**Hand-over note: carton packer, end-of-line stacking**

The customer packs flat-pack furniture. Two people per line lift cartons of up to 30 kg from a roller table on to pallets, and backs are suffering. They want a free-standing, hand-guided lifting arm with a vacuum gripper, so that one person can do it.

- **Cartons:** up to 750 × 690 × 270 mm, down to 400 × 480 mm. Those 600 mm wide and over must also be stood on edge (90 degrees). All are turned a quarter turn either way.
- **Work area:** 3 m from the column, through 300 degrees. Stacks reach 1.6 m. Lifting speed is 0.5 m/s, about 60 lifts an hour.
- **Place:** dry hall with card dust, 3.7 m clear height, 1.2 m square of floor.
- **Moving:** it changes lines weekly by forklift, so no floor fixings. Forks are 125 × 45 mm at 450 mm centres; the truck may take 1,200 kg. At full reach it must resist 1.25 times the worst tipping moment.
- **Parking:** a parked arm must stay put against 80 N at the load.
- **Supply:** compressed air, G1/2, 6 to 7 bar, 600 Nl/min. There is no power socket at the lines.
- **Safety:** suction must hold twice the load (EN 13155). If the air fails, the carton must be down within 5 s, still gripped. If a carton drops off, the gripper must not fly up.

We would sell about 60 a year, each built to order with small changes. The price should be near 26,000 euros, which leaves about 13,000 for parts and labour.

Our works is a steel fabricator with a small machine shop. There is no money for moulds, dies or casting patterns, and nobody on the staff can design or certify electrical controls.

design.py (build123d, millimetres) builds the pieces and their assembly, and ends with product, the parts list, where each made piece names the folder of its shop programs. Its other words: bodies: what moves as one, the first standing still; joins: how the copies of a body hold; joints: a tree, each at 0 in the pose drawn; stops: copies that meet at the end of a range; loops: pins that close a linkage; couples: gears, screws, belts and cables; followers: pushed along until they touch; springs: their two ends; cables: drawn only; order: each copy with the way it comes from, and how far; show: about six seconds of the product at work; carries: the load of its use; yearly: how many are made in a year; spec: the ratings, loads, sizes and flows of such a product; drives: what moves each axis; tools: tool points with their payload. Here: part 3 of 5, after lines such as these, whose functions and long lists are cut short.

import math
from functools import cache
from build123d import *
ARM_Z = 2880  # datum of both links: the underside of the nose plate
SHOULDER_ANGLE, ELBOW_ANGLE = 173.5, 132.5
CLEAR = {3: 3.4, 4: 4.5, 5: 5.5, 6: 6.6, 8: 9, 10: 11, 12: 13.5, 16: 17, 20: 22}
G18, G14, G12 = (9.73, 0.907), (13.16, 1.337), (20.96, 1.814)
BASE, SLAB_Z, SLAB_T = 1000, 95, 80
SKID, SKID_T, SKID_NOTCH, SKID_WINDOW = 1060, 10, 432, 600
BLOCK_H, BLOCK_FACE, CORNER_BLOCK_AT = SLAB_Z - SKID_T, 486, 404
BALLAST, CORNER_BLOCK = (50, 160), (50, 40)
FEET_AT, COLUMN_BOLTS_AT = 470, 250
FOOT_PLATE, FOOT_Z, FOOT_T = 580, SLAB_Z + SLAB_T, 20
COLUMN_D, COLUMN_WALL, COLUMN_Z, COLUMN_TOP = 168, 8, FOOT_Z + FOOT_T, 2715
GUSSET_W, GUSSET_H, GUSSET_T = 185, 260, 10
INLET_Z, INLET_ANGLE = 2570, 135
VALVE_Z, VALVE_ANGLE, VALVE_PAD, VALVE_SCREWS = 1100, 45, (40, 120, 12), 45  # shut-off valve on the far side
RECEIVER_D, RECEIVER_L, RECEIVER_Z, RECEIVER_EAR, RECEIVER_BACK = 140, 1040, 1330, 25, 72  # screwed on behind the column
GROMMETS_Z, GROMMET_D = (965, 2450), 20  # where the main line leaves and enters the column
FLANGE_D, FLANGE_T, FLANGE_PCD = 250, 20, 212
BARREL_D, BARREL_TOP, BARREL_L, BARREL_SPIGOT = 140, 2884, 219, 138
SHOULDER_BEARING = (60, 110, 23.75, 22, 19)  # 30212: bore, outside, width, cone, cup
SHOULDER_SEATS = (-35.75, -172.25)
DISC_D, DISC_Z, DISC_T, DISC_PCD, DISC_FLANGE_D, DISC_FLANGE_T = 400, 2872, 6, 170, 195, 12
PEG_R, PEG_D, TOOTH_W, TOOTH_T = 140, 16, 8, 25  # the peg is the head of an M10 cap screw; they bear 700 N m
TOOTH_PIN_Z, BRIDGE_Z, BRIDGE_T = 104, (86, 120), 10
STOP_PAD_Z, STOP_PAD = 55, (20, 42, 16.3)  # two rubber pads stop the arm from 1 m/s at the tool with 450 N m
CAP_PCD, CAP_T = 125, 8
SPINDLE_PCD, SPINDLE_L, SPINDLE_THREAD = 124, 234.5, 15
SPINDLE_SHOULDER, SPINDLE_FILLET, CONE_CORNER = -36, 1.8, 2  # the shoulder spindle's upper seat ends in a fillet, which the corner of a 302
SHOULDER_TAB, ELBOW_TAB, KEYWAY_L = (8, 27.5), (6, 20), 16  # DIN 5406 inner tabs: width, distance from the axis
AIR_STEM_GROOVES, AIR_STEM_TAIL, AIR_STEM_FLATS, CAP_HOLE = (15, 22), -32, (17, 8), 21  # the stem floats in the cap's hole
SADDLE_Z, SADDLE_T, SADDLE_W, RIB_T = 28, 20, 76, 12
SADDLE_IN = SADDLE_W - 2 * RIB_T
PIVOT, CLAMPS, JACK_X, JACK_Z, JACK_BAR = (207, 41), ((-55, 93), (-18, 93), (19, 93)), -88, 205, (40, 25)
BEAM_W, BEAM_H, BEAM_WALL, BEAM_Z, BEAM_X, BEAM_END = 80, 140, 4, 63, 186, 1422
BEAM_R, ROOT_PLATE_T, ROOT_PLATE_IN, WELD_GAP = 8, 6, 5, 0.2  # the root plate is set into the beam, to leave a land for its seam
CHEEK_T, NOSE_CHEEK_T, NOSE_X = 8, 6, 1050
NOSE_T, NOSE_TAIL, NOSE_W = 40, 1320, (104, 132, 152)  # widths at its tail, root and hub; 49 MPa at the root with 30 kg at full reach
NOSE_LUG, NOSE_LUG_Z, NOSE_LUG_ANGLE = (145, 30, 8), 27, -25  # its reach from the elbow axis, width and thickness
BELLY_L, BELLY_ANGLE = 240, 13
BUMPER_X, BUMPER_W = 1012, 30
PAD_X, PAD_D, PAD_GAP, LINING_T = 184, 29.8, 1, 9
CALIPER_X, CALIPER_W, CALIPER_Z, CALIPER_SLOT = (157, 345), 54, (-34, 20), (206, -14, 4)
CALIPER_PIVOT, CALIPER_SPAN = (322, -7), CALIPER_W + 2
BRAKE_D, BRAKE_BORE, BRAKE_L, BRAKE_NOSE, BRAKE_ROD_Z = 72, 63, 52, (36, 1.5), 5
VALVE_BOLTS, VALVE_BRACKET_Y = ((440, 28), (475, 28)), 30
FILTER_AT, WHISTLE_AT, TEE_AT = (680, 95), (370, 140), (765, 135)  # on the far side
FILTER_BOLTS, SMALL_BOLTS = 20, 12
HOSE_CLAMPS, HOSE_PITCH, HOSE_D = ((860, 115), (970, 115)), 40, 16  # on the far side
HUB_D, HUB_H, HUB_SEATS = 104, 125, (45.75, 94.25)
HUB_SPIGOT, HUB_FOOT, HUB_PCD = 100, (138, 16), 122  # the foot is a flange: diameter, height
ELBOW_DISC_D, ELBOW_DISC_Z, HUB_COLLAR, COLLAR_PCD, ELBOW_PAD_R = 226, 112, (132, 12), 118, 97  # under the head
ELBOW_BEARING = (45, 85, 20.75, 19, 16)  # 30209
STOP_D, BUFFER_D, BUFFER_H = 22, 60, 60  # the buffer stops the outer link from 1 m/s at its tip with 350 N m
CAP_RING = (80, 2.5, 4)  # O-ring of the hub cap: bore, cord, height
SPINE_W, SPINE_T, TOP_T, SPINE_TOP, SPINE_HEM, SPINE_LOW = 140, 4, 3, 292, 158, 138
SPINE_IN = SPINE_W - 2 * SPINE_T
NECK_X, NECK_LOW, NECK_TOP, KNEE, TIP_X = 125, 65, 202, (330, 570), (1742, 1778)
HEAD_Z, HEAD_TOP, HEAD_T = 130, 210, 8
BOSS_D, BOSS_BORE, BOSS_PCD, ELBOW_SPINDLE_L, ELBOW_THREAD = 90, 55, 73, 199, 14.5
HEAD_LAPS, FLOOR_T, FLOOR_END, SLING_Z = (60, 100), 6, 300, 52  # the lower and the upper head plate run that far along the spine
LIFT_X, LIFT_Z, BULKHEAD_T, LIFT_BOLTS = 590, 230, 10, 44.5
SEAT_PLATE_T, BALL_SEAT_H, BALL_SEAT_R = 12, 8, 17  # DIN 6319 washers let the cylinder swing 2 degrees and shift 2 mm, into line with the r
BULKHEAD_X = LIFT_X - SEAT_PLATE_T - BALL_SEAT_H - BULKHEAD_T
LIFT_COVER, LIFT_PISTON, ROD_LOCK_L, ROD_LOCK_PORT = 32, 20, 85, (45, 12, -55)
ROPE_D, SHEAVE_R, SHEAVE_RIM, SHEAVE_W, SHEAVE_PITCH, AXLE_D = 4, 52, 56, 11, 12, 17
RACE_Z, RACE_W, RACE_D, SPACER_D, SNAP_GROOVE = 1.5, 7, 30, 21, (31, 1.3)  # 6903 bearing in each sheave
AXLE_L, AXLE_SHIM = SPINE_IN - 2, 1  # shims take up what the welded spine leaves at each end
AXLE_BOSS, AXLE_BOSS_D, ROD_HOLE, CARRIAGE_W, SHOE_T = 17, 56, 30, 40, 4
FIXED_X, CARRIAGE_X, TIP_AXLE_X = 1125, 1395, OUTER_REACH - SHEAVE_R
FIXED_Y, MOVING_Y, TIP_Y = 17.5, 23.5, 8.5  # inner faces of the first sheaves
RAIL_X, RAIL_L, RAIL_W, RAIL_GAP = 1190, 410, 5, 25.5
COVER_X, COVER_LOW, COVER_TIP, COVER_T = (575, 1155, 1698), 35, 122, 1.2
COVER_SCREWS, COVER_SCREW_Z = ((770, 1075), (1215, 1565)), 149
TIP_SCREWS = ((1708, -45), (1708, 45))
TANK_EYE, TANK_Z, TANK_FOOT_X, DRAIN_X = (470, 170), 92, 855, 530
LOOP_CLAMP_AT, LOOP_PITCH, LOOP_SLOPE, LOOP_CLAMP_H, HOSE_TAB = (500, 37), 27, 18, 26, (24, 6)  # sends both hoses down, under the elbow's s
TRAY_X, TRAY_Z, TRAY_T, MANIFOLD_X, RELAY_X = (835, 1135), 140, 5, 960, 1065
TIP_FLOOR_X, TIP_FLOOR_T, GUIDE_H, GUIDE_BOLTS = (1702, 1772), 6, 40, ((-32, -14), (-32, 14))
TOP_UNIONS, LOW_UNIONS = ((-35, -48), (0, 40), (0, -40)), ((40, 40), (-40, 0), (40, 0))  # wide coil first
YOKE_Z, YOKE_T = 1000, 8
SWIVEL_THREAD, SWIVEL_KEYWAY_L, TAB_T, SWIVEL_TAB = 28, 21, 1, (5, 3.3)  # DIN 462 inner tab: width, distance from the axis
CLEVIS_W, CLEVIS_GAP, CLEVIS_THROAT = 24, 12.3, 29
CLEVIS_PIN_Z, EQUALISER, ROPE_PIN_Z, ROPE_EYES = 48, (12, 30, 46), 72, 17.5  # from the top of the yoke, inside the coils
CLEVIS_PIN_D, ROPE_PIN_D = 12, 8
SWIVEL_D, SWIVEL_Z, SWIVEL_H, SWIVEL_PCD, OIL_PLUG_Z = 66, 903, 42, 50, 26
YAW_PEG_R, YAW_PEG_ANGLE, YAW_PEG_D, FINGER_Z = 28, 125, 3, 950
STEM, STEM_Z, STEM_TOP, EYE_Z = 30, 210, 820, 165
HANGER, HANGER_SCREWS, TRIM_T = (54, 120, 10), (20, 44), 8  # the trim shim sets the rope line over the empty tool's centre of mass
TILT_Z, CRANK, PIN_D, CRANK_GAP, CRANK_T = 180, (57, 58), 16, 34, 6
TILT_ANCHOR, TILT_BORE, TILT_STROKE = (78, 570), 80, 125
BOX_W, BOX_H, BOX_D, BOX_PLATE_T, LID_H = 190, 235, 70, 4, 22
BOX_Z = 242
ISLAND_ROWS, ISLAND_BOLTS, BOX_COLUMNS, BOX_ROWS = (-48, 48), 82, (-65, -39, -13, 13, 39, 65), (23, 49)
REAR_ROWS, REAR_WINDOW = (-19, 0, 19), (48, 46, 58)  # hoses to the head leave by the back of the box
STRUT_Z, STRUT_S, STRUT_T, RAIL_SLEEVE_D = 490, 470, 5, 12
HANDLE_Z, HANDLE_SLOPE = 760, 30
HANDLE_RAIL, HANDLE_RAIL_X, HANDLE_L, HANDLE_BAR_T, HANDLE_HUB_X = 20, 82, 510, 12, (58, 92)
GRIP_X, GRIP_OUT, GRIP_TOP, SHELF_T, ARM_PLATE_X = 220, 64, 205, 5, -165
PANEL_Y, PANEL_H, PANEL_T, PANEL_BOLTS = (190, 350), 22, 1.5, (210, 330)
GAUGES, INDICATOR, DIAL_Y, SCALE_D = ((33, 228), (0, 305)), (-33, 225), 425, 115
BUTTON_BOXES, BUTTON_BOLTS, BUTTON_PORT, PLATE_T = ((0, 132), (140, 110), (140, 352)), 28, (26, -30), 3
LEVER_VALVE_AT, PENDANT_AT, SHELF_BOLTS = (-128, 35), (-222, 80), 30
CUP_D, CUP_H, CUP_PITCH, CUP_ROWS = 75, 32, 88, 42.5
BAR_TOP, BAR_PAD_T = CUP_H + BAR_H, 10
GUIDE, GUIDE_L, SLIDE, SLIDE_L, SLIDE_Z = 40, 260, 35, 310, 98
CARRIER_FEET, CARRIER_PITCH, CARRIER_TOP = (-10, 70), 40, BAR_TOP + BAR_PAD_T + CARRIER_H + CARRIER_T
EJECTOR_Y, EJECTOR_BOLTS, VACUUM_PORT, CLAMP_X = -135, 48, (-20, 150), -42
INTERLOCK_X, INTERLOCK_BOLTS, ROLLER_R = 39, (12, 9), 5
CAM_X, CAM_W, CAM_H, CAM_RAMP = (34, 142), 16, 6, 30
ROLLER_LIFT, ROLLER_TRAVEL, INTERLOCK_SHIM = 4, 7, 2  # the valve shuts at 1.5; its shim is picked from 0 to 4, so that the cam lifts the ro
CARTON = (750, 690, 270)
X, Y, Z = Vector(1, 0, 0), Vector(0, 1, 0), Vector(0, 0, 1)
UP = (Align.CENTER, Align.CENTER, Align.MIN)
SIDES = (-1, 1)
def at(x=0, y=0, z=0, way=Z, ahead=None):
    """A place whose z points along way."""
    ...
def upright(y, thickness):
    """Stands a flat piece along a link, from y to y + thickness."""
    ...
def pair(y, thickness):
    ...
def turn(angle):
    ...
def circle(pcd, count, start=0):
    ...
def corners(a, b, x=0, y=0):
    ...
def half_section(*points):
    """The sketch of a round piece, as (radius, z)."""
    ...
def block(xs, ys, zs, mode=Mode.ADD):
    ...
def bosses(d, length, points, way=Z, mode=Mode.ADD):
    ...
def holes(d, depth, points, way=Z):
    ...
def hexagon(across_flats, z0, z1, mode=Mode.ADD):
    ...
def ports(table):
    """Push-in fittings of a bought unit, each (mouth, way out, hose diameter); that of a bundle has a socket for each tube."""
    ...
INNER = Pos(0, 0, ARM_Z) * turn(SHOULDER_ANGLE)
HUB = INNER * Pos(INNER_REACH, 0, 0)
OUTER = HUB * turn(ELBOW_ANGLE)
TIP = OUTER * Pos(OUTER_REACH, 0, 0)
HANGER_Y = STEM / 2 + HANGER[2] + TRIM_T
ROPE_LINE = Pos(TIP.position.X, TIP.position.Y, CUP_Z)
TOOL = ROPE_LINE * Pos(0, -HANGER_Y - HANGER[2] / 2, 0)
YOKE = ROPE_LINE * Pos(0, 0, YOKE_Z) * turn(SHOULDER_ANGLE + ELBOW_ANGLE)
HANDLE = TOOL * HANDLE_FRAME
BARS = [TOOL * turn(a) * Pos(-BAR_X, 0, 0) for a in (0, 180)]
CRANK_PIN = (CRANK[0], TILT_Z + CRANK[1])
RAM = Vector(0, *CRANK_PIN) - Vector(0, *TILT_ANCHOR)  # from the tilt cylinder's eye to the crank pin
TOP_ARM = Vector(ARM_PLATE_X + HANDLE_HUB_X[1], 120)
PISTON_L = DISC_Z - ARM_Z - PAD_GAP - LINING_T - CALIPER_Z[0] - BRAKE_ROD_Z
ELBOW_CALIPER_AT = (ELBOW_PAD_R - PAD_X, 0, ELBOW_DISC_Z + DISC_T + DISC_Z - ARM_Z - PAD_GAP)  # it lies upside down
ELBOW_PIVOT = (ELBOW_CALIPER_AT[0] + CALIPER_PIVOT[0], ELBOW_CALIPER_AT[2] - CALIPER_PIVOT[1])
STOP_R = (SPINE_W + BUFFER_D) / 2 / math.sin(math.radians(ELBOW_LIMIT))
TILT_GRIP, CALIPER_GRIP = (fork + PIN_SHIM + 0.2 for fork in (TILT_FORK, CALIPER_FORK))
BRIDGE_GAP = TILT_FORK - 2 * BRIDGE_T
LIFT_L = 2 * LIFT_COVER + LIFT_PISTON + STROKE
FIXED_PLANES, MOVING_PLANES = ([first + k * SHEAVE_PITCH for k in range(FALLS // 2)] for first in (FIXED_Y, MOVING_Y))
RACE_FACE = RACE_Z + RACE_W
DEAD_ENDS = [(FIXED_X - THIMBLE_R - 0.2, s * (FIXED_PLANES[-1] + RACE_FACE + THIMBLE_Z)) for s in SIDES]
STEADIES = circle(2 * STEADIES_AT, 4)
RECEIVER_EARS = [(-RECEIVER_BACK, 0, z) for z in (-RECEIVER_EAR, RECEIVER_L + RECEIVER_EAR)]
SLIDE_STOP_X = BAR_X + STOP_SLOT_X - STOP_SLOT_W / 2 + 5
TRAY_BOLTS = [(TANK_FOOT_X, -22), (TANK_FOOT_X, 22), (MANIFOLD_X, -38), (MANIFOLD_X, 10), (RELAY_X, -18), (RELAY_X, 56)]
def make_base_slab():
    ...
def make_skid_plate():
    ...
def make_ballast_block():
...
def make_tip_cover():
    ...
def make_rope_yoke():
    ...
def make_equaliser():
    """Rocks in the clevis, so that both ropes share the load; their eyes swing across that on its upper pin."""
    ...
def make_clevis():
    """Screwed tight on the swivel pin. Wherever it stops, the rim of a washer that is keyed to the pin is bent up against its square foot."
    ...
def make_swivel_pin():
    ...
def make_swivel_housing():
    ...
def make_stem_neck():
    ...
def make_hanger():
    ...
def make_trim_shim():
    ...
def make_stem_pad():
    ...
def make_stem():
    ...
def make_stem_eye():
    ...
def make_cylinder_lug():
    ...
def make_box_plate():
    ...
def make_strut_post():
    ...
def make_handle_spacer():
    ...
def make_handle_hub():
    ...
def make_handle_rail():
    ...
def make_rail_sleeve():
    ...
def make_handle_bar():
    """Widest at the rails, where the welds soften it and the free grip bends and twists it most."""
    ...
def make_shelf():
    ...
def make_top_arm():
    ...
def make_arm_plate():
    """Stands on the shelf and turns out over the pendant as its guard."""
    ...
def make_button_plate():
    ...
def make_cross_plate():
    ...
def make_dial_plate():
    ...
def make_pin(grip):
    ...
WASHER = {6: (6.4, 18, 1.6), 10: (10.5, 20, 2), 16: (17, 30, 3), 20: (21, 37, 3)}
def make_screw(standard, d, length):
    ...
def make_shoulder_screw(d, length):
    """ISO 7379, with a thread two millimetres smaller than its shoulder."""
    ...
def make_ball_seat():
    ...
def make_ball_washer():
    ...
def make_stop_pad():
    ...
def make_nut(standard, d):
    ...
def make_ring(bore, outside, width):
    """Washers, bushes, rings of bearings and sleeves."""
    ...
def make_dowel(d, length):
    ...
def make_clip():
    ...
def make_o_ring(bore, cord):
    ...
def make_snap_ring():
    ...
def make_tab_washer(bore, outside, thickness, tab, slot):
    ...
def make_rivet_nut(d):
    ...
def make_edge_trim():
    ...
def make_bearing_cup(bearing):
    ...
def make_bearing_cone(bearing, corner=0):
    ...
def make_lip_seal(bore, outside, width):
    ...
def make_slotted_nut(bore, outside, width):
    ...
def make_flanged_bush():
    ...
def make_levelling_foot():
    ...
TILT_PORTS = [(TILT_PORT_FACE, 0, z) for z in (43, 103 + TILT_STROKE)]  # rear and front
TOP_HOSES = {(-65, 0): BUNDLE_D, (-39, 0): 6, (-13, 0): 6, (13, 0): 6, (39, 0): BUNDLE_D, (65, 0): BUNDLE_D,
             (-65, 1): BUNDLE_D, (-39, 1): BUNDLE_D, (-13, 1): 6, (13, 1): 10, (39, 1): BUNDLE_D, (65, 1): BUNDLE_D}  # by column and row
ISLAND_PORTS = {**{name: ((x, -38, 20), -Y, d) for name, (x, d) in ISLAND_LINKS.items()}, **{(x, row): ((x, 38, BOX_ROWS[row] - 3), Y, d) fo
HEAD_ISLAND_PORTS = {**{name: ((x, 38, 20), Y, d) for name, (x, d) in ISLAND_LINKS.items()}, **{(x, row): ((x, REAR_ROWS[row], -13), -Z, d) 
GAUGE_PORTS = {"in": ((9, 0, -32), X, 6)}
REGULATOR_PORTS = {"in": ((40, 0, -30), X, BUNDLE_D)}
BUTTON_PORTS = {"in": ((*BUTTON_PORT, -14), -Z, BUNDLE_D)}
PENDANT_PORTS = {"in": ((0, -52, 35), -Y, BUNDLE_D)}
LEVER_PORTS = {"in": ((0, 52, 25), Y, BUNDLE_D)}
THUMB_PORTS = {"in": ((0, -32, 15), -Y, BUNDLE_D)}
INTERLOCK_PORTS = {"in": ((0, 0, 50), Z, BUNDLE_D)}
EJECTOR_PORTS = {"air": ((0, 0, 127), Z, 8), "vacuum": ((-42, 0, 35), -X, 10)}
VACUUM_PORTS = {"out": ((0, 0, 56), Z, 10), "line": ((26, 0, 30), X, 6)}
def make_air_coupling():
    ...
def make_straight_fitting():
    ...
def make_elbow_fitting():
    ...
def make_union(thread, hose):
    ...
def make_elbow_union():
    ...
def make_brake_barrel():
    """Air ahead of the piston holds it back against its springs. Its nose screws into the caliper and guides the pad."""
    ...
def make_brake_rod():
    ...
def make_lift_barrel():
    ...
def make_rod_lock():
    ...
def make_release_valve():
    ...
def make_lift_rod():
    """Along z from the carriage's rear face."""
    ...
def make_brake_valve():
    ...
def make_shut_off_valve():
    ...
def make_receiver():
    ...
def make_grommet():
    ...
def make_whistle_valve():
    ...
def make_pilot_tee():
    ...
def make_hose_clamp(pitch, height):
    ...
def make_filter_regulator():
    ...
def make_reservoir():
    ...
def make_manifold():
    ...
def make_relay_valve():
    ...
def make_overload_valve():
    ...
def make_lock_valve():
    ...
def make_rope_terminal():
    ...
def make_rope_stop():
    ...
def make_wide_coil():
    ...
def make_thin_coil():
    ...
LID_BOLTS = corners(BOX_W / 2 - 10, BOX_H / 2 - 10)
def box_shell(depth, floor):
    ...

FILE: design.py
@cache
def make_control_box():
    with BuildPart() as box:
        add(box_shell(BOX_D, 3))
        bosses(20, 9, [(x, BOX_H / 2 - 1, BOX_ROWS[row]) for x, row in TOP_HOSES], Y)
        holes(13, 12, [(x, BOX_H / 2 - 4, BOX_ROWS[row]) for x, row in TOP_HOSES], Y)
        with Locations(*[(s * REAR_WINDOW[0], ISLAND_ROWS[0]) for s in SIDES]):
            Box(*REAR_WINDOW[1:], 3, align=UP, mode=Mode.SUBTRACT)
        holes(5, 14, [(*p, BOX_D) for p in LID_BOLTS], -Z)
        holes(CLEAR[5], 3, corners(ISLAND_BOLTS, ISLAND_ROWS[1]))
    return box.part


@cache
def make_box_lid():
    with BuildPart() as lid:
        add(box_shell(LID_H, 0))
        chamfer(lid.faces().sort_by(Axis.Z)[-1].outer_wire().edges(), 2)
        holes(CLEAR[5], LID_H, LID_BOLTS)
        holes(10, 6, [(*p, LID_H - 6) for p in LID_BOLTS])
    return lid.part


def island(table):
    with BuildPart() as unit:
        block((-ISLAND_BOLTS - 7, ISLAND_BOLTS + 7), (-20, 20), (0, 4))
        block((-76, 76), (-31, 31), (0, 4))
        for x in BOX_COLUMNS:
            block((x - 11, x + 11), (-28, 28), (0, 58))
        holes(CLEAR[5], 4, [(s * ISLAND_BOLTS, 0) for s in SIDES])
        ports(table)
    return unit.part


@cache
def make_valve_island():
    return island(ISLAND_PORTS)


@cache
def make_head_island():
    return island(HEAD_ISLAND_PORTS)


@cache
def make_gauge():
    with BuildPart() as gauge:
        revolve(half_section((0, -26), (25, -26), (25, 0), (29, 0), (29, 4), (27, 6), (22, 6), (22, 4), (23, 4), (23, 2), (0, 2)))
        bosses(14, 12, [(0, 0, -26)], -Z)
        ports(GAUGE_PORTS)
    return gauge.part


@cache
def make_gauge_face():
    with BuildPart() as face:
        Cylinder(23, 2, align=UP)
    return face.part


@cache
def make_indicator():
    with BuildPart() as lamp:
        with BuildSketch():
            RectangleRounded(30, 36, 3)  # bezel
        extrude(amount=6)
        revolve(half_section((0, -26), (11, -26), (11, 8), (8, 12), (0, 13)))
        bosses(14, 12, [(0, 0, -26)], -Z)
        ports(GAUGE_PORTS)
    return lamp.part


@cache
def make_load_regulator():
    with BuildPart() as regulator:
        revolve(half_section((0, -58), (22, -58), (27, -50), (27, 0), (15, 0), (15, 13), (5, 13), (5, 30), (0, 30)))
        block((3.5, 6), (-5, 5), (14, 30), Mode.SUBTRACT)  # flat for the knob
        ports(REGULATOR_PORTS)
    return regulator.part


@cache
def make_dial_knob():
    with BuildPart() as knob:
        revolve(half_section((4.96, 0), (32, 0), (32, 18), (27, 25), (16, 25), (16, 28), (0, 28), (0, 16), (4.96, 16)))
        block((3.5, 6), (-5, 5), (0, 16))
        holes(9, 25, circle(68, 12))
    return knob.part


@cache
def make_button_box():
    with BuildPart() as box:
        with BuildSketch():
            RectangleRounded(80, 85, 8)
        extrude(amount=56)
        chamfer(box.faces().sort_by(Axis.Z)[-1].edges(), 3)
        holes(5, 12, [(s * BUTTON_BOLTS, 0) for s in SIDES])
        holes(22, 12, [(0, 0, 44)])
        ports(BUTTON_PORTS)
    return box.part


@cache
def make_button():
    with BuildPart() as button:
        revolve(half_section((0, -10), (11, -10), (11, 0), (17, 0), (17, 12), (14, 16), (0, 17)))
    return button.part


@cache
def make_stop_button():
    with BuildPart() as button:
        revolve(half_section((0, -10), (11, -10), (11, 0), (15, 0), (15, 8), (20, 8), (20, 16), (15, 21), (0, 23)))
    return button.part


@cache
def make_pendant():
    with BuildPart() as pendant:
        with BuildSketch():
            RectangleRounded(94, 80, 28)
        extrude(amount=55)
        fillet(pendant.faces().sort_by(Axis.Z)[-1].edges(), 6)
        holes(5, 12, [(s * SHELF_BOLTS, 20) for s in SIDES])
        holes(18, 7, [(-GRIP_X - PENDANT_AT[0], GRIP_OUT - PENDANT_AT[1])])
        ports(PENDANT_PORTS)
    return pendant.part


@cache
def make_lever_valve():
    with BuildPart() as valve:
        block((-30, 30), (-40, 40), (0, 52))
        bosses(7, 40, [(0, -40, 26)], -Y)
        bosses(16, 18, [(0, -80, 26)], -Y)
        holes(5, 12, [(0, s * SHELF_BOLTS) for s in SIDES])
        ports(LEVER_PORTS)
    return valve.part


@cache
def make_thumb_valve():
    with BuildPart() as valve:
        with BuildSketch():
            RectangleRounded(54, 40, 6)
        extrude(amount=32)
        bosses(22, 8, [(0, 0, 32)])
        bosses(8, 13, [(0, 0)], -Z)
        ports(THUMB_PORTS)
    return valve.part


@cache
def make_interlock_valve():
    """From its plunger and the underside of its foot."""
    bolts, pitch = INTERLOCK_BOLTS[0] - INTERLOCK_X, INTERLOCK_BOLTS[1]
    with BuildPart() as valve:
        block((-13, 13), (-15, 15), (4, 35))
        block((-17, -12), (-15, 15), (0, 12))
        block((bolts - 7, -12), (-15, 15), (0, 3))
        holes(8.1, 29, [(0, 0, 4)])
        holes(14, 4 + ROLLER_TRAVEL, [(0, 0, 15)])
        holes(CLEAR[4], 3, [(bolts, s * pitch) for s in SIDES])
        ports(INTERLOCK_PORTS)
    return valve.part


@cache
def make_interlock_plunger():
    roller = SLIDE_Z + GUIDE / 2 + CAM_H - ROLLER_LIFT + ROLLER_R - CARRIER_TOP - INTERLOCK_SHIM
    with BuildPart() as plunger:  # its roller is drawn in one with it
        revolve(half_section((0, roller), (4, roller), (4, 15), (6.5, 15), (6.5, 19), (4, 19), (4, 25), (0, 25)))
        bosses(2 * ROLLER_R, 5, [(0, -2.5, roller)], Y)
    return plunger.part


@cache
def make_clamp_knob():
    with BuildPart() as knob:
        revolve(half_section((0, 0), (4, 0), (4, 17), (8, 17), (8, 25), (16, 28), (16, 34), (14, 36), (0, 36)))
        holes(10, 12, [(*p, 24) for p in circle(36, 6)])
    return knob.part


@cache
def make_tube_plug():
    with BuildPart() as plug:
        with BuildSketch():
            RectangleRounded(SLIDE, SLIDE, 4)
        extrude(amount=3)
        with BuildSketch():
            RectangleRounded(SLIDE - 4.92, SLIDE - 4.92, 1.55)
        extrude(amount=-8)
    return plug.part


@cache
def make_suction_cup():
    r = CUP_D / 2
    with BuildPart() as cup:
        revolve(half_section((r, 0), (r, 2), (22, 11), (28, 17), (14, 24), (10, 24), (10, CUP_H), (G14[0] / 2, CUP_H), (G14[0] / 2, CUP_H + 7), (1.5, CUP_H + 7),
                             (1.5, 22), (13, 22), (24, 17), (18, 11), (r - 4, 0)))
    return cup.part


@cache
def make_ejector():
    with BuildPart() as ejector:
        block((-EJECTOR_BOLTS - 8, EJECTOR_BOLTS + 8), (-20, 20), (0, 7))
        block((-28, 28), (-32, 32), (0, 60))
        block((-22, 22), (-32, 32), (60, 113))
        holes(CLEAR[6], 7, [(s * EJECTOR_BOLTS, 0) for s in SIDES])
        holes(G12[0], 14, [(0, 32, 88)], -Y)
        ports(EJECTOR_PORTS)
    return ejector.part


@cache
def make_silencer():
    with BuildPart() as silencer:
        revolve(half_section((6, -11), (G12[0] / 2, -11), (G12[0] / 2, 0), (17, 0), (20, 4), (20, 196), (17, 200), (12, 200), (12, 10), (6, 10)))
    return silencer.part


@cache
def make_vacuum_filter():
    with BuildPart() as unit:
        bosses(G14[0], 7, [(0, 0)], -Z)
        hexagon(19, 0, 9)
        bosses(26, 34, [(0, 0, 9)])
        ports(VACUUM_PORTS)
        holes(7, 63, [(0, 0, -7)])
    return unit.part


@cache
def make_carton():
    with BuildPart() as carton:
        with Locations((0, 0, -CARTON[2] / 2)):
            Box(*CARTON)
            Box(*[side - 12 for side in CARTON], mode=Mode.SUBTRACT)
        holes(4, 6, [(0, 0, -CARTON[2])])
    return carton.part


# ---------------------------------------------------------------- places of the sub-assemblies

BARREL = Pos(0, 0, BARREL_TOP)
CAP = Pos(0, 0, BARREL_TOP - BARREL_L)
AIR_STEM = CAP * Pos(0, 0, 4)
INLET = turn(INLET_ANGLE) * at(COLUMN_D / 2, 0, INLET_Z, X)
SHUT_OFF = turn(VALVE_ANGLE) * at(COLUMN_D / 2 + VALVE_PAD[2], 0, VALVE_Z, X)
RECEIVER = turn(VALVE_ANGLE) * Pos(COLUMN_D / 2 + VALVE_PAD[2] + RECEIVER_BACK, 0, RECEIVER_Z)
RECEIVER_PADS = [RECEIVER * at(*p, X) for p in RECEIVER_EARS]
GROMMETS = [turn(VALVE_ANGLE) * at(COLUMN_D / 2, 0, z, X) for z in GROMMETS_Z]
COLUMN = turn(INLET_ANGLE) * Pos(0, 0, COLUMN_Z)
INLET_FITTING = AIR_STEM * at(0, 0, AIR_STEM_TAIL, -Z)
SPINDLE_ELBOW = INNER * Pos(0, 0, SADDLE_Z + 15)
SHOULDER_RACES = [BARREL * Pos(0, 0, SHOULDER_SEATS[0]), BARREL * at(0, 0, SHOULDER_SEATS[1], -Z)]
ELBOW_RACES = [HUB * Pos(0, 0, HUB_SEATS[1]), HUB * at(0, 0, HUB_SEATS[0], -Z)]
CALIPERS = [INNER, OUTER * at(*ELBOW_CALIPER_AT, -Z)]
BRAKES = [place * Pos(PAD_X, 0, CALIPER_Z[0]) for place in CALIPERS]
LININGS = [place for caliper, brake in zip(CALIPERS, BRAKES) for place in (caliper * Pos(PAD_X, 0, DISC_Z + DISC_T - ARM_Z), brake * Pos(0, 0, BRAKE_ROD_Z + PISTON_L))]
CALIPER_AXES = [link * at(x, 0, z, Y) for link, (x, z) in ((INNER, CALIPER_PIVOT), (OUTER, ELBOW_PIVOT))]
CALIPER_PINS = [place * Pos(0, 0, -CALIPER_SPAN / 2 - CHEEK_T) for place in CALIPER_AXES]
BRIDGES = [PEG_R - BRIDGE_GAP / 2 - BRIDGE_T, PEG_R + BRIDGE_GAP / 2]
BRAKE_VALVE = INNER * at((VALVE_BOLTS[0][0] + VALVE_BOLTS[1][0]) / 2, VALVE_BRACKET_Y, VALVE_BOLTS[0][1], -Y)
FILTER, WHISTLE, TEE = (INNER * at(x, -BEAM_W / 2, z, -Y) for x, z in (FILTER_AT, WHISTLE_AT, TEE_AT))
CLIPS = [INNER * at(x, -BEAM_W / 2, z, -Y) for x, z in HOSE_CLAMPS]
BEAM_NUTS = {5: [place * Pos(s * SMALL_BOLTS, 0) for place in (WHISTLE, TEE) for s in SIDES], 6: [*[FILTER * Pos(s * FILTER_BOLTS, 0) for s in SIDES], *CLIPS]}
LIFT_BARREL = OUTER * Pos(LIFT_X, 0, LIFT_Z)
LOCK_VALVE, ROD_LOCK = LIFT_BARREL * Pos(LIFT_COVER / 2, 0, -55), LIFT_BARREL * Pos(LIFT_L, 0, 0)
RELEASE_VALVE = ROD_LOCK * Pos(*ROD_LOCK_PORT)
BALL_SEATS = [OUTER * at(BULKHEAD_X, 0, LIFT_Z, -X), OUTER * at(BULKHEAD_X + BULKHEAD_T, 0, LIFT_Z, X)]
LOOP_CLAMP = OUTER * at(LOOP_CLAMP_AT[0], -SPINE_IN / 2, LOOP_CLAMP_AT[1], Y) * turn(-LOOP_SLOPE)
MANIFOLD, RELAY = OUTER * Pos(MANIFOLD_X, 0, TRAY_Z), OUTER * Pos(RELAY_X, 0, TRAY_Z)
TIP_FLOOR = TIP * Pos(0, 0, SPINE_HEM)
COILS = YOKE * Pos(0, 0, YOKE_T)
ELBOW_UNION = COILS * Pos(*LOW_UNIONS[0]) * turn(45)
TILT_RAM = TOOL * at(0, *TILT_ANCHOR, RAM.normalized())
THROTTLES = [TILT_RAM * at(*port, X, ahead) for port, ahead in zip(TILT_PORTS, (Z, -Y))]
PINS = [*[TOOL * at(-CRANK_GAP / 2 - CRANK_T, y, z, X) for y, z in ((0, TILT_Z), CRANK_PIN, TILT_ANCHOR)], INNER * at(BRIDGES[0], 0, TOOTH_PIN_Z, X)]
SWIVEL = ROPE_LINE * Pos(0, 0, SWIVEL_Z)
CLEVIS_PIN, ROPE_PIN = COILS * at(0, 0, CLEVIS_PIN_Z, X), COILS * at(0, 0, ROPE_PIN_Z, Y)

HANGER_PLATES = [TOOL * at(0, y, STEM_TOP - HANGER[1] / 2, Y) for y in (STEM / 2, HANGER_Y - TRIM_T, HANGER_Y)]
BOX = TOOL * at(0, -STEM / 2 - BOX_PLATE_T, BOX_Z + BOX_H / 2, -Y)
ISLANDS = [BOX * Pos(0, y, 3) for y in ISLAND_ROWS]
SHELF = HANDLE * at(0, GRIP_TOP, 0, -Y)
PENDANT, LEVER_VALVE = SHELF * Pos(*PENDANT_AT, SHELF_T), SHELF * at(*LEVER_VALVE_AT, 0, -Z)
THUMB_VALVE = HANDLE * at(GRIP_X, GRIP_TOP, GRIP_OUT, -Y)
PANEL = HANDLE * Pos(0, 0, HANDLE_RAIL / 2)
DIALS = [PANEL * Pos(*p, PANEL_H) * turn(a) for p, a in zip((*GAUGES, INDICATOR), (0, 180, 180))]
REGULATOR = HANDLE * Pos(0, DIAL_Y, 4)
BUTTONS = [HANDLE * Pos(x, y, -HANDLE_RAIL / 2 if x else 4 + PLATE_T) for x, y in BUTTON_BOXES]
GUIDES = [TOOL * turn(a) * Pos(0, GUIDE / 2, SLIDE_Z) for a in (0, 180)]
SLIDES = [bar * Pos(0, GUIDE / 2, SLIDE_Z) for bar in BARS]
SLIDE_STOPS = [place * at(SLIDE_STOP_X, 0, -SLIDE / 2, -Z) for place in SLIDES]
PANEL_FEET = [PANEL * Pos(s * HANDLE_RAIL_X, y) for s in SIDES for y in PANEL_BOLTS]
EJECTORS = [bar * Pos(0, EJECTOR_Y, BAR_TOP + BAR_PAD_T) for bar in BARS]
VACUUM_FILTERS = [bar * Pos(*VACUUM_PORT, BAR_TOP) for bar in BARS]
INTERLOCKS = [bar * Pos(INTERLOCK_X, -GUIDE / 2, CARRIER_TOP + INTERLOCK_SHIM) for bar in BARS]


def on_axle(x, offsets):
    """Places on a sheave axle, from its middle outward on both sides."""
    return [OUTER * at(x, s * y, LIFT_Z, s * Y) for s in SIDES for y in offsets]


SHEAVES = on_axle(FIXED_X, FIXED_PLANES) + on_axle(CARRIAGE_X, MOVING_PLANES) + on_axle(TIP_AXLE_X, [TIP_Y])
SPACERS = (on_axle(FIXED_X, [y + RACE_FACE for y in FIXED_PLANES[:-1]]) + on_axle(CARRIAGE_X, [CARRIAGE_W / 2, *[y + RACE_FACE for y in MOVING_PLANES]])
           + on_axle(TIP_AXLE_X, [0, SHEAVE_PITCH - RACE_W]))

if __name__ == "__main__":
    assembly = Compound(children=[
        Pos(0, 0, SLAB_Z) * make_base_slab(),  # Base slab-1
        make_skid_plate(),  # Skid plate-1
        *[turn(a) * Pos(BLOCK_FACE - BALLAST[0] / 2, 0, SKID_T) * make_ballast_block() for a in range(0, 360, 90)],  # Ballast block
        *[turn(a) * Pos(BLOCK_FACE - CORNER_BLOCK[0] / 2, s * CORNER_BLOCK_AT, SKID_T) * make_corner_block() for a in range(0, 360, 90) for s in SIDES],  # Corner block
        *[Pos(*p) * make_levelling_foot() for p in corners(FEET_AT, FEET_AT)],  # Levelling foot
        *[at(*p, SLAB_Z, -Z) * make_nut("ISO4035", 20) for p in corners(FEET_AT, FEET_AT)],  # Foot nut
        *[Pos(*p, 25) * make_screw("ISO4017", 12, 25) for p in STEADIES],  # Steady screw
        *[Pos(*p, SKID_T) * make_nut("ISO4035", 12) for p in STEADIES],  # Steady nut
        Pos(0, 0, FOOT_Z) * make_foot_plate(),  # Foot plate-1
        COLUMN * make_column(),  # Column-1
        *[turn(a) * Pos(COLUMN_D / 2, 0, COLUMN_Z) * upright(-GUSSET_T / 2, GUSSET_T) * make_gusset() for a in range(45, 360, 90)],  # Gusset
        Pos(0, 0, COLUMN_TOP) * make_flange(),  # Column flange-1
        *[Pos(*p, COLUMN_Z) * make_ring(*WASHER[20]) for p in corners(COLUMN_BOLTS_AT, COLUMN_BOLTS_AT)],  # Column washer
        *[Pos(*p, FOOT_Z - 25) * make_dowel(20, 90) for p in corners(COLUMN_BOLTS_AT, COLUMN_BOLTS_AT)],  # Column stud
        *[Pos(*p, COLUMN_Z + 3) * make_nut("ISO4032", 20) for p in corners(COLUMN_BOLTS_AT, COLUMN_BOLTS_AT)],  # Column nut
        RECEIVER * make_receiver(),  # Receiver-1
        *[place * Pos(0, 0, -VALVE_PAD[2]) * make_receiver_pad() for place in RECEIVER_PADS],  # Receiver pad
        *[place * Pos(0, 0, 6) * make_screw("ISO4762", 8, 16) for place in RECEIVER_PADS],  # Receiver screw
        *[place * make_grommet() for place in GROMMETS],  # Grommet
        SHUT_OFF * Pos(0, 0, -VALVE_PAD[2]) * make_valve_pad(),  # Valve pad-1
        SHUT_OFF * make_shut_off_valve(),  # Shut-off valve-1
        *[SHUT_OFF * Pos(0, s * VALVE_SCREWS, 40) * make_screw("ISO4762", 5, 50) for s in SIDES],  # Valve screw
        INLET * make_air_coupling(),  # Air coupling-1

        BARREL * make_shoulder_barrel(),  # Shoulder barrel-1
        Pos(0, 0, COLUMN_TOP + FLANGE_T) * make_flange(),  # Housing flange-1
        Pos(0, 0, DISC_Z - DISC_FLANGE_T) * make_disc_flange(),  # Disc flange-1
        *[Pos(*p, COLUMN_TOP + 2 * FLANGE_T) * make_screw("ISO4017", 12, 55) for p in circle(FLANGE_PCD, 8, 22.5)],  # Flange bolt
        *[at(*p, COLUMN_TOP, -Z) * make_nut("ISO7040", 12) for p in circle(FLANGE_PCD, 8, 22.5)],  # Flange nut
        Pos(0, 0, DISC_Z) * make_brake_disc(),  # Brake disc-1
        *[Pos(*p, DISC_Z + DISC_T) * make_screw("ISO7380", 8, 16) for p in circle(DISC_PCD, 6, 30)],  # Disc screw
        Pos(PEG_R, 0, DISC_Z + DISC_T) * make_ring(*WASHER[10]),  # Peg washer-1
        Pos(PEG_R, 0, DISC_Z + DISC_T + WASHER[10][2]) * make_screw("ISO4762", 10, 20),  # Stop peg-1
        at(PEG_R, 0, DISC_Z, -Z) * make_nut("ISO7040", 10),  # Peg nut-1
        *[place * make_bearing_cup(SHOULDER_BEARING) for place in SHOULDER_RACES],  # Shoulder cup
        *[place * make_bearing_cone(SHOULDER_BEARING, CONE_CORNER) for place in SHOULDER_RACES],  # Shoulder cone
        BARREL * Pos(0, 0, -10) * make_lip_seal(75, 110, 10),  # Shoulder seal-1
        turn(SHOULDER_ANGLE) * SHOULDER_RACES[1] * Pos(0, 0, SHOULDER_BEARING[2]) * make_tab_washer(60.2, 82, 1.5, SHOULDER_TAB, 37),  # Shoulder tab washer-1
        turn(SHOULDER_ANGLE) * SHOULDER_RACES[1] * Pos(0, 0, SHOULDER_BEARING[2] + 1.5) * make_slotted_nut(60, 80, 11),  # Shoulder nut-1
        CAP * make_housing_cap(),  # Housing cap-1
        *[CAP * at(*p, -CAP_T, -Z) * make_screw("ISO4762", 6, 20) for p in circle(CAP_PCD, 4, 45)],  # Cap screw
        AIR_STEM * make_air_stem(),  # Air stem-1
        *[AIR_STEM * Pos(0, 0, z) * make_o_ring(16, 2) for z in AIR_STEM_GROOVES],  # O-ring
        CAP * at(0, 0, -CAP_T, -Z) * make_nut("ISO4035", 20),  # Stem nut-1
        INLET_FITTING * make_straight_fitting(),  # Inlet fitting-1

        INNER * Pos(0, 0, SADDLE_Z) * make_shoulder_spindle(),  # Shoulder spindle-1
        INNER * Pos(0, 0, SADDLE_Z) * make_saddle_plate(),  # Saddle plate-1
        *[INNER * place * make_saddle_rib() for place in pair(SADDLE_IN / 2, RIB_T)],  # Saddle rib
        INNER * at(PIVOT[0], -SADDLE_IN / 2, PIVOT[1], Y) * make_pivot_spacer(),  # Pivot spacer-1
        INNER * at(PEG_R - TOOTH_T / 2, 0, 0, X) * make_stop_tooth(),  # Stop tooth-1
        *[INNER * at(x, 0, 0, X) * make_stop_bridge() for x in BRIDGES],  # Stop bridge
        *[INNER * at(PEG_R, s * 10, STOP_PAD_Z, s * Y) * make_stop_pad() for s in SIDES],  # Stop pad
        *[INNER * at(x, s * SADDLE_W / 2, z, s * Y) * make_ring(17, 36, (BEAM_W - SADDLE_W) / 2) for s in SIDES for x, z in (*CLAMPS, PIVOT)],  # Saddle shim
        *[INNER * Pos(*p, SADDLE_Z + SADDLE_T) * make_screw("ISO4762", 12, 35) for p in circle(SPINDLE_PCD, 6)],  # Saddle screw
        SPINDLE_ELBOW * make_elbow_fitting(),  # Spindle elbow-1
        INNER * Pos(0, 0, BEAM_Z + BEAM_H / 2) * make_inner_beam(),  # Inner beam-1
        INNER * at(BEAM_X + ROOT_PLATE_IN, 0, BEAM_Z + BEAM_H / 2, X) * make_root_plate(),  # Root plate-1
        *[INNER * place * make_root_cheek() for place in pair(BEAM_W / 2, CHEEK_T)],  # Root cheek
        INNER * Pos(JACK_X, 0, JACK_Z) * make_jack_bar(),  # Jack bar-1
        INNER * at(JACK_X - 18, 0, JACK_Z, X) * make_rear_plate(),  # Rear plate-1
        INNER * Pos(JACK_X, 0, JACK_Z + JACK_BAR[1]) * make_screw("ISO4017", 12, 200),  # Jack screw-1
        INNER * Pos(JACK_X, 0, SADDLE_Z + SADDLE_T) * make_nut("ISO4035", 12),  # Jack nut-1
        INNER * at(PIVOT[0], BEAM_W / 2 + CHEEK_T, PIVOT[1], Y) * make_screw("ISO4762", 16, 120),  # Pivot bolt-1
        INNER * at(PIVOT[0], -BEAM_W / 2 - CHEEK_T, PIVOT[1], -Y) * make_nut("ISO7040", 16),  # Pivot nut-1
        *[INNER * at(x, s * (BEAM_W / 2 + CHEEK_T), z, s * Y) * make_ring(*WASHER[16]) for s in SIDES for x, z in CLAMPS],  # Cheek washer
        *[INNER * at(x, s * (BEAM_W / 2 + CHEEK_T + WASHER[16][2]), z, s * Y) * make_screw("ISO4762", 16, 25) for s in SIDES for x, z in CLAMPS],  # Cheek screw
        *[INNER * place * make_nose_cheek() for place in pair(BEAM_W / 2, NOSE_CHEEK_T)],  # Nose cheek
        HUB * make_nose_plate(),  # Nose plate-1
        HUB * Pos(0, 0, NOSE_LUG_Z) * make_nose_lug(),  # Nose lug-1
        INNER * at(BEAM_END, 0, NOSE_T, X) * make_end_plate(),  # End plate-1
        INNER * Pos(NOSE_TAIL - 1, 0, 3) * Rot(0, BELLY_ANGLE, 0) * make_belly_plate(),  # Belly plate-1
        HUB * make_elbow_hub(),  # Elbow hub-1
        *[HUB * at(*p, 0, -Z) * make_screw("ISO4762", 8, 55) for p in circle(HUB_PCD, 8, 22.5)],  # Hub screw
        HUB * Pos(0, 0, ELBOW_DISC_Z) * make_elbow_disc(),  # Elbow disc-1
        *[HUB * Pos(*p, ELBOW_DISC_Z + DISC_T) * make_screw("ISO7380", 6, 16) for p in circle(COLLAR_PCD, 6)],  # Collar screw
        HUB * Pos(-STOP_R, 0, NOSE_T) * make_elbow_stop(),  # Elbow stop-1
        HUB * Pos(-STOP_R, 0, NOSE_T) * make_ring(STOP_D - 0.8, BUFFER_D, BUFFER_H),  # Elbow buffer-1
        HUB * make_hub_cap(),  # Hub cap-1
        HUB * Pos(0, 0, CAP_RING[2]) * make_o_ring(*CAP_RING[:2]),  # Cap ring-1
        *[INNER * at(BUMPER_X, s * BEAM_W / 2, BEAM_Z + BEAM_H / 2, s * Y) * make_bumper() for s in SIDES],  # Bumper
        *[INNER * place * make_caliper_lug() for place in pair(CALIPER_SPAN / 2, CHEEK_T)],  # Caliper lug
        *[place * make_caliper() for place in CALIPERS],  # Caliper
        *[place * make_pin(CALIPER_GRIP) for place in CALIPER_PINS],  # Caliper pin
        *[place * Pos(0, 0, CALIPER_GRIP + 0.02) * make_clip() for place in CALIPER_PINS],  # Caliper clip
        *[place * make_brake_lining() for place in LININGS],  # Brake lining
        *[place * Pos(0, 0, BRAKE_ROD_Z) * make_pad_piston() for place in BRAKES],  # Pad piston
        *[place * make_brake_barrel() for place in BRAKES],  # Brake cylinder
        *[place * make_brake_rod() for place in BRAKES],  # Brake rod
        *[place * make_rivet_nut(5) for place in (*BEAM_NUTS[5], *PANEL_FEET)],  # Small rivet nut
        *[place * make_rivet_nut(6) for place in (*BEAM_NUTS[6], *SLIDE_STOPS)],  # Large rivet nut
        INNER * upright(VALVE_BRACKET_Y, 6) * make_valve_bracket(),  # Valve bracket-1
        BRAKE_VALVE * make_brake_valve(),  # Brake valve-1
        *[INNER * at(x, VALVE_BRACKET_Y + 6, z, Y) * make_screw("ISO4762", 5, 16) for x, z in VALVE_BOLTS],  # Bracket screw
        FILTER * make_filter_regulator(),  # Filter regulator-1
        *[FILTER * Pos(s * FILTER_BOLTS, 0, 60) * make_screw("ISO4762", 6, 75) for s in SIDES],  # Filter screw
        WHISTLE * make_whistle_valve(),  # Whistle valve-1
        TEE * make_pilot_tee(),  # Pilot block-1
        *[place * Pos(0, 0, 36) * make_screw("ISO4762", 5, 50) for place in BEAM_NUTS[5]],  # Block screw
        *[place * make_hose_clamp(HOSE_PITCH, 35) for place in CLIPS],  # Hose clamp
        *[place * Pos(0, 0, 35) * make_screw("ISO4762", 6, 50) for place in CLIPS],  # Clamp screw

        *[place * make_bearing_cup(ELBOW_BEARING) for place in ELBOW_RACES],  # Elbow cup
        *[place * make_bearing_cone(ELBOW_BEARING) for place in ELBOW_RACES],  # Elbow cone
        HUB * Pos(0, 0, HUB_H - 8) * make_lip_seal(55, 85, 8),  # Elbow seal-1
        ELBOW_RACES[1] * turn(-ELBOW_ANGLE) * Pos(0, 0, ELBOW_BEARING[2]) * make_tab_washer(45.2, 66, 1.25, ELBOW_TAB, 29.5),  # Elbow tab washer-1
        ELBOW_RACES[1] * turn(-ELBOW_ANGLE) * Pos(0, 0, ELBOW_BEARING[2] + 1.25) * make_slotted_nut(45, 65, 10),  # Elbow nut-1
        OUTER * Pos(0, 0, HEAD_TOP) * make_elbow_spindle(),  # Elbow spindle-1
        *[OUTER * Pos(*p, HEAD_TOP + 14) * make_screw("ISO4762", 8, 25) for p in circle(BOSS_PCD, 6)],  # Spindle screw
        OUTER * at(0, -50, HEAD_TOP + SLING_Z, Y) * make_dowel(10, 100),  # Sling pin-1
        OUTER * Pos(0, 0, HEAD_TOP - HEAD_T) * make_head_plate(),  # Head plate-1
        OUTER * Pos(0, 0, HEAD_Z) * make_head_fork(),  # Head fork-1
        *[OUTER * Pos(0, 0, (HEAD_Z + HEAD_TOP) / 2) * Rot(a, 0, 0) * make_head_skirt() for a in (0, 180)],  # Head skirt
        OUTER * Pos(0, 0, HEAD_Z) * make_head_boss(),  # Head boss-1
        *[OUTER * place * make_spine_side() for place in pair(SPINE_IN / 2, SPINE_T)],  # Spine side
        OUTER * make_spine_top(),  # Spine top-1
        OUTER * Pos(0, 0, NECK_LOW - FLOOR_T) * make_neck_floor(),  # Neck floor-1
        *[OUTER * place * make_neck_lug() for place in pair(CALIPER_SPAN / 2, CHEEK_T)],  # Neck lug
        OUTER * upright(-SPINE_IN / 2 - HOSE_TAB[1], HOSE_TAB[1]) * make_hose_tab(),  # Hose tab-1
        LOOP_CLAMP * make_hose_clamp(LOOP_PITCH, LOOP_CLAMP_H),  # Loop clamp-1
        LOOP_CLAMP * Pos(0, 0, LOOP_CLAMP_H) * make_screw("ISO4762", 6, 35),  # Loop screw-1
        OUTER * at(BULKHEAD_X, 0, LIFT_Z, X) * make_bulkhead(),  # Bulkhead-1
        *[OUTER * Pos(RAIL_X, y, LIFT_Z + z) * make_guide_rail() for y, z in corners((SPINE_IN - RAIL_W) / 2, RAIL_GAP / 2 + 5)],  # Guide rail
        OUTER * Pos(0, 0, TRAY_Z) * make_valve_tray(),  # Valve tray-1
        TIP_FLOOR * make_tip_floor(),  # Tip floor-1
        LIFT_BARREL * make_lift_barrel(),  # Lift cylinder-1
        OUTER * at(CARRIAGE_X - 55, 0, LIFT_Z, X) * make_lift_rod(),  # Lift rod-1
        LIFT_BARREL * at(way=-X) * make_seat_plate(),  # Seat plate-1
        *[LIFT_BARREL * at(-SEAT_PLATE_T, *p, -X) * make_screw("ISO7380", 10, 30) for p in corners(LIFT_BOLTS, LIFT_BOLTS)],  # Cylinder screw
        *[place * make_ball_seat() for place in BALL_SEATS],  # Ball seat
        *[place * make_ball_washer() for place in BALL_SEATS],  # Ball washer
        BALL_SEATS[0] * Pos(0, 0, BALL_SEAT_H) * make_screw("ISO4762", 12, 40),  # Seat screw-1
        LOCK_VALVE * make_lock_valve(),  # Lock valve-1
        ROD_LOCK * make_rod_lock(),  # Rod lock-1
        RELEASE_VALVE * make_release_valve(),  # Release valve-1
        *[ROD_LOCK * at(ROD_LOCK_L - 10, *p, X) * make_screw("ISO4762", 10, 90) for p in corners(LIFT_BOLTS, LIFT_BOLTS)],  # Lock screw
        OUTER * at(FIXED_X, 0, LIFT_Z, Y) * make_fixed_axle(),  # Fixed axle-1
        OUTER * Pos(FIXED_X, 0, SPINE_TOP - 44) * make_dowel(6, 50),  # Axle pin-1
        OUTER * at(CARRIAGE_X, 0, LIFT_Z, Y) * make_carriage_axle(),  # Carriage axle-1
        OUTER * at(TIP_AXLE_X, 0, LIFT_Z, Y) * make_tip_axle(),  # Tip axle-1
        OUTER * Pos(CARRIAGE_X, 0, LIFT_Z) * make_carriage(),  # Carriage-1
        *[place * make_guide_shoe() for place in on_axle(CARRIAGE_X, [MOVING_PLANES[-1] + RACE_Z + SHEAVE_PITCH])],  # Guide shoe
        *[place * make_sheave() for place in SHEAVES],  # Sheave
        *[place * Pos(0, 0, RACE_Z) * make_ring(AXLE_D, 21.2, RACE_W) for place in SHEAVES],  # Inner ring
        *[place * Pos(0, 0, RACE_Z) * make_ring(21.6, RACE_D, RACE_W) for place in SHEAVES],  # Outer ring
        *[place * Pos(0, 0, RACE_FACE) * make_snap_ring() for place in SHEAVES],  # Snap ring
        *[place * make_sheave_spacer() for place in SPACERS],  # Sheave spacer
        *[place * make_rope_thimble() for place in on_axle(FIXED_X, [FIXED_PLANES[-1] + RACE_FACE])],  # Rope thimble
        *[OUTER * at(*p, TRAY_Z, -Z) * make_rope_stop() for p in DEAD_ENDS],  # Rope stop
        *[place * make_tip_spacer() for place in on_axle(TIP_AXLE_X, [TIP_Y + RACE_FACE])],  # Tip spacer
        *[place * make_screw("ISO7380", 10, 20) for x in (FIXED_X, TIP_AXLE_X) for place in on_axle(x, [SPINE_W / 2])],  # Axle screw
        *[place * make_ring(10.5, 22, AXLE_SHIM) for x in (FIXED_X, TIP_AXLE_X) for place in on_axle(x, [AXLE_L / 2])],  # Axle shim
        OUTER * make_reservoir(),  # Reservoir-1
        *[OUTER * at(TANK_EYE[0], s * AXLE_L / 2, TANK_EYE[1], s * Y) * make_ring(12.5, 22, AXLE_SHIM) for s in SIDES],  # Reservoir shim
        OUTER * at(TANK_EYE[0], -SPINE_W / 2, TANK_EYE[1], -Y) * make_screw("ISO4017", 12, 160),  # Reservoir bolt-1
        OUTER * at(TANK_EYE[0], SPINE_W / 2, TANK_EYE[1], Y) * make_nut("ISO7040", 12),  # Reservoir nut-1
        *[OUTER * at(*p, TRAY_Z - 4, -Z) * make_screw("ISO4762", 5, 10) for p in TRAY_BOLTS[:2]],  # Reservoir screw
        MANIFOLD * make_manifold(),  # Manifold-1
        RELAY * make_relay_valve(),  # Relay valve-1
        RELAY * at(30, 0, -40, X) * make_overload_valve(),  # Overload valve-1
        *[OUTER * at(*p, TRAY_Z - 60, -Z) * make_screw("ISO4762", 5, 65) for p in TRAY_BOLTS[2:]],  # Tray screw
        TIP_FLOOR * Pos(0, 0, -GUIDE_H) * make_rope_guide(),  # Rope guide-1
        *[TIP_FLOOR * at(*p, -GUIDE_H, -Z) * make_ring(*WASHER[6]) for p in GUIDE_BOLTS],  # Guide washer
        *[TIP_FLOOR * at(*p, -GUIDE_H - WASHER[6][2], -Z) * make_screw("ISO4762", 6, 50) for p in GUIDE_BOLTS],  # Guide screw
        OUTER * Pos(COVER_X[0], 0, COVER_LOW) * make_deep_cover(),  # Deep cover-1
        OUTER * Pos(COVER_X[0], 0, COVER_LOW) * make_edge_trim(),  # Edge trim-1
        OUTER * Pos(COVER_X[1], 0, COVER_LOW) * make_taper_cover(),  # Taper cover-1
        OUTER * make_tip_cover(),  # Tip cover-1
        *[OUTER * at(x, s * (SPINE_W / 2 + COVER_T), COVER_SCREW_Z, s * Y) * make_screw("ISO7380", 4, 6) for s in SIDES for row in COVER_SCREWS for x in row],  # Cover screw
        *[OUTER * Pos(*p, SPINE_TOP + COVER_T) * make_screw("ISO7380", 3, 5) for p in TIP_SCREWS],  # Tip screw
        TIP_FLOOR * at(*TOP_UNIONS[0], 0, -Z) * make_union(16, 10),  # Wide union-1
        ELBOW_UNION * make_elbow_union(),  # Elbow union-1
        *[place * make_union(12, 6) for place in (*[TIP_FLOOR * at(*p, 0, -Z) for p in TOP_UNIONS[1:]], *[COILS * Pos(*p) for p in LOW_UNIONS[1:]])],  # Thin union
        COILS * make_wide_coil(),  # Wide coil-1
        *[COILS * turn(a) * make_thin_coil() for a in (0, 180)],  # Thin coil

        YOKE * make_rope_yoke(),  # Rope yoke-1
        *[COILS * Pos(0, s * ROPE_EYES, ROPE_PIN_Z) * make_rope_terminal() for s in SIDES],  # Rope terminal
        ROPE_PIN * Pos(0, 0, 20) * make_shoulder_screw(ROPE_PIN_D, 40),  # Rope pin-1
        ROPE_PIN * at(0, 0, -20, -Z) * make_nut("ISO7040", 6),  # Rope nut-1
        COILS * Pos(0, 0, CLEVIS_PIN_Z) * make_equaliser(),  # Equaliser-1
        COILS * make_clevis(),  # Clevis-1
        CLEVIS_PIN * Pos(0, 0, 12) * make_shoulder_screw(CLEVIS_PIN_D, 25),  # Clevis pin-1
        CLEVIS_PIN * at(0, 0, -13, -Z) * make_nut("ISO7040", 10),  # Clevis nut-1
        YOKE * make_swivel_pin(),  # Swivel pin-1
        COILS * make_tab_washer(12.2, 30, TAB_T, SWIVEL_TAB, CLEVIS_W / 2),  # Clevis tab washer-1
        YOKE * at(-AXLE_D / 2, 0, FINGER_Z - YOKE_Z, X) * make_dowel(YAW_PEG_D, 40),  # Yaw finger-1
        SWIVEL * turn(YAW_PEG_ANGLE) * Pos(YAW_PEG_R, 0, SWIVEL_H - 7) * make_dowel(YAW_PEG_D, 16),  # Yaw peg-1
        SWIVEL * Pos(0, 0, 8) * make_ring(17, 30, 6.3),  # Thrust shaft washer-1
        SWIVEL * Pos(0, 0, 14.3) * make_ring(18, 30, 2.7),  # Thrust housing washer-1
        SWIVEL * Pos(0, 0, SWIVEL_H - 20) * make_ring(17.02, 21, 20),  # Swivel bush-1

        SWIVEL * make_swivel_housing(),  # Swivel housing-1
        SWIVEL * at(0, SWIVEL_D / 2, OIL_PLUG_Z, Y) * make_screw("ISO7380", 6, 6),  # Oil plug-1
        *[SWIVEL * at(*p, -8, -Z) * make_screw("ISO4762", 6, 20) for p in circle(SWIVEL_PCD, 4)],  # Swivel screw
        SWIVEL * make_stem_neck(),  # Stem neck-1
        HANGER_PLATES[0] * make_stem_pad(),  # Stem pad-1
        HANGER_PLATES[1] * make_trim_shim(),  # Trim shim-1
        HANGER_PLATES[2] * make_hanger(),  # Hanger-1
        *[HANGER_PLATES[2] * Pos(*p, HANGER[2]) * make_screw("ISO4762", 6, 30) for p in corners(*HANGER_SCREWS)],  # Hanger screw
        TOOL * Pos(0, 0, STEM_Z) * make_stem(),  # Stem-1
        TOOL * Pos(0, 0, EYE_Z) * make_stem_eye(),  # Stem eye-1
        *[TOOL * at(s * STEM / 2, 0, TILT_Z, s * X) * make_flanged_bush() for s in SIDES],  # Tilt bush
        *[TOOL * at(x, 0, TILT_ANCHOR[1], X) * make_cylinder_lug() for x in (-STEM / 2 - CHEEK_T, STEM / 2)],  # Cylinder lug
        BOX * Pos(0, 0, -BOX_PLATE_T) * make_box_plate(),  # Box plate-1
        TOOL * at(-STEM / 2, 0, STRUT_Z, -X) * make_strut_post(),  # Strut post-1
        BOX * make_control_box(),  # Control box-1
        BOX * Pos(0, 0, BOX_D) * make_box_lid(),  # Box lid-1
        *[BOX * Pos(*p, BOX_D + LID_H - 6) * make_screw("ISO4762", 5, 25) for p in LID_BOLTS],  # Lid screw
        ISLANDS[1] * make_valve_island(),  # Valve island-1
        ISLANDS[0] * make_head_island(),  # Head island-1
        *[place * Pos(s * ISLAND_BOLTS, 0, 4) * make_screw("ISO4762", 5, 12) for place in ISLANDS for s in SIDES],  # Island screw

        *[HANDLE * at(s * STEM / 2, 0, 0, s * X) * make_handle_spacer() for s in SIDES],  # Handle spacer
        *[HANDLE * at(s * HANDLE_HUB_X[0], 0, 0, s * X) * make_handle_hub() for s in SIDES],  # Handle hub
        HANDLE * at(-HANDLE_HUB_X[1], 0, 0, -X) * make_screw("ISO4762", 10, 200),  # Handle bolt-1
        HANDLE * at(HANDLE_HUB_X[1], 0, 0, X) * make_nut("ISO7040", 10),  # Handle nut-1
        *[HANDLE * Pos(s * HANDLE_RAIL_X, 0, 0) * make_handle_rail() for s in SIDES],  # Handle rail
        *[HANDLE * at(s * HANDLE_RAIL_X - HANDLE_RAIL / 2, STRUT_S, 0, X) * make_rail_sleeve() for s in SIDES],  # Rail sleeve
        HANDLE * upright(HANDLE_L, HANDLE_BAR_T) * make_handle_bar(),  # Handle bar-1
        SHELF * make_shelf(),  # Shelf-1
        TOOL * at(-HANDLE_HUB_X[1], 22, HANDLE_Z - 28, Z, TOP_ARM.normalized()) * make_top_arm(),  # Top arm-1
        TOOL * Pos(ARM_PLATE_X, 0, 0) * make_arm_plate(),  # Arm plate-1
        HANDLE * Pos(*BUTTON_BOXES[0], 4) * make_cross_plate(),  # Cross plate-1
        *[place * Pos(-12, 0, -PLATE_T) * make_button_plate() for place in BUTTONS[1:]],  # Button plate
        REGULATOR * make_dial_plate(),  # Dial plate-1
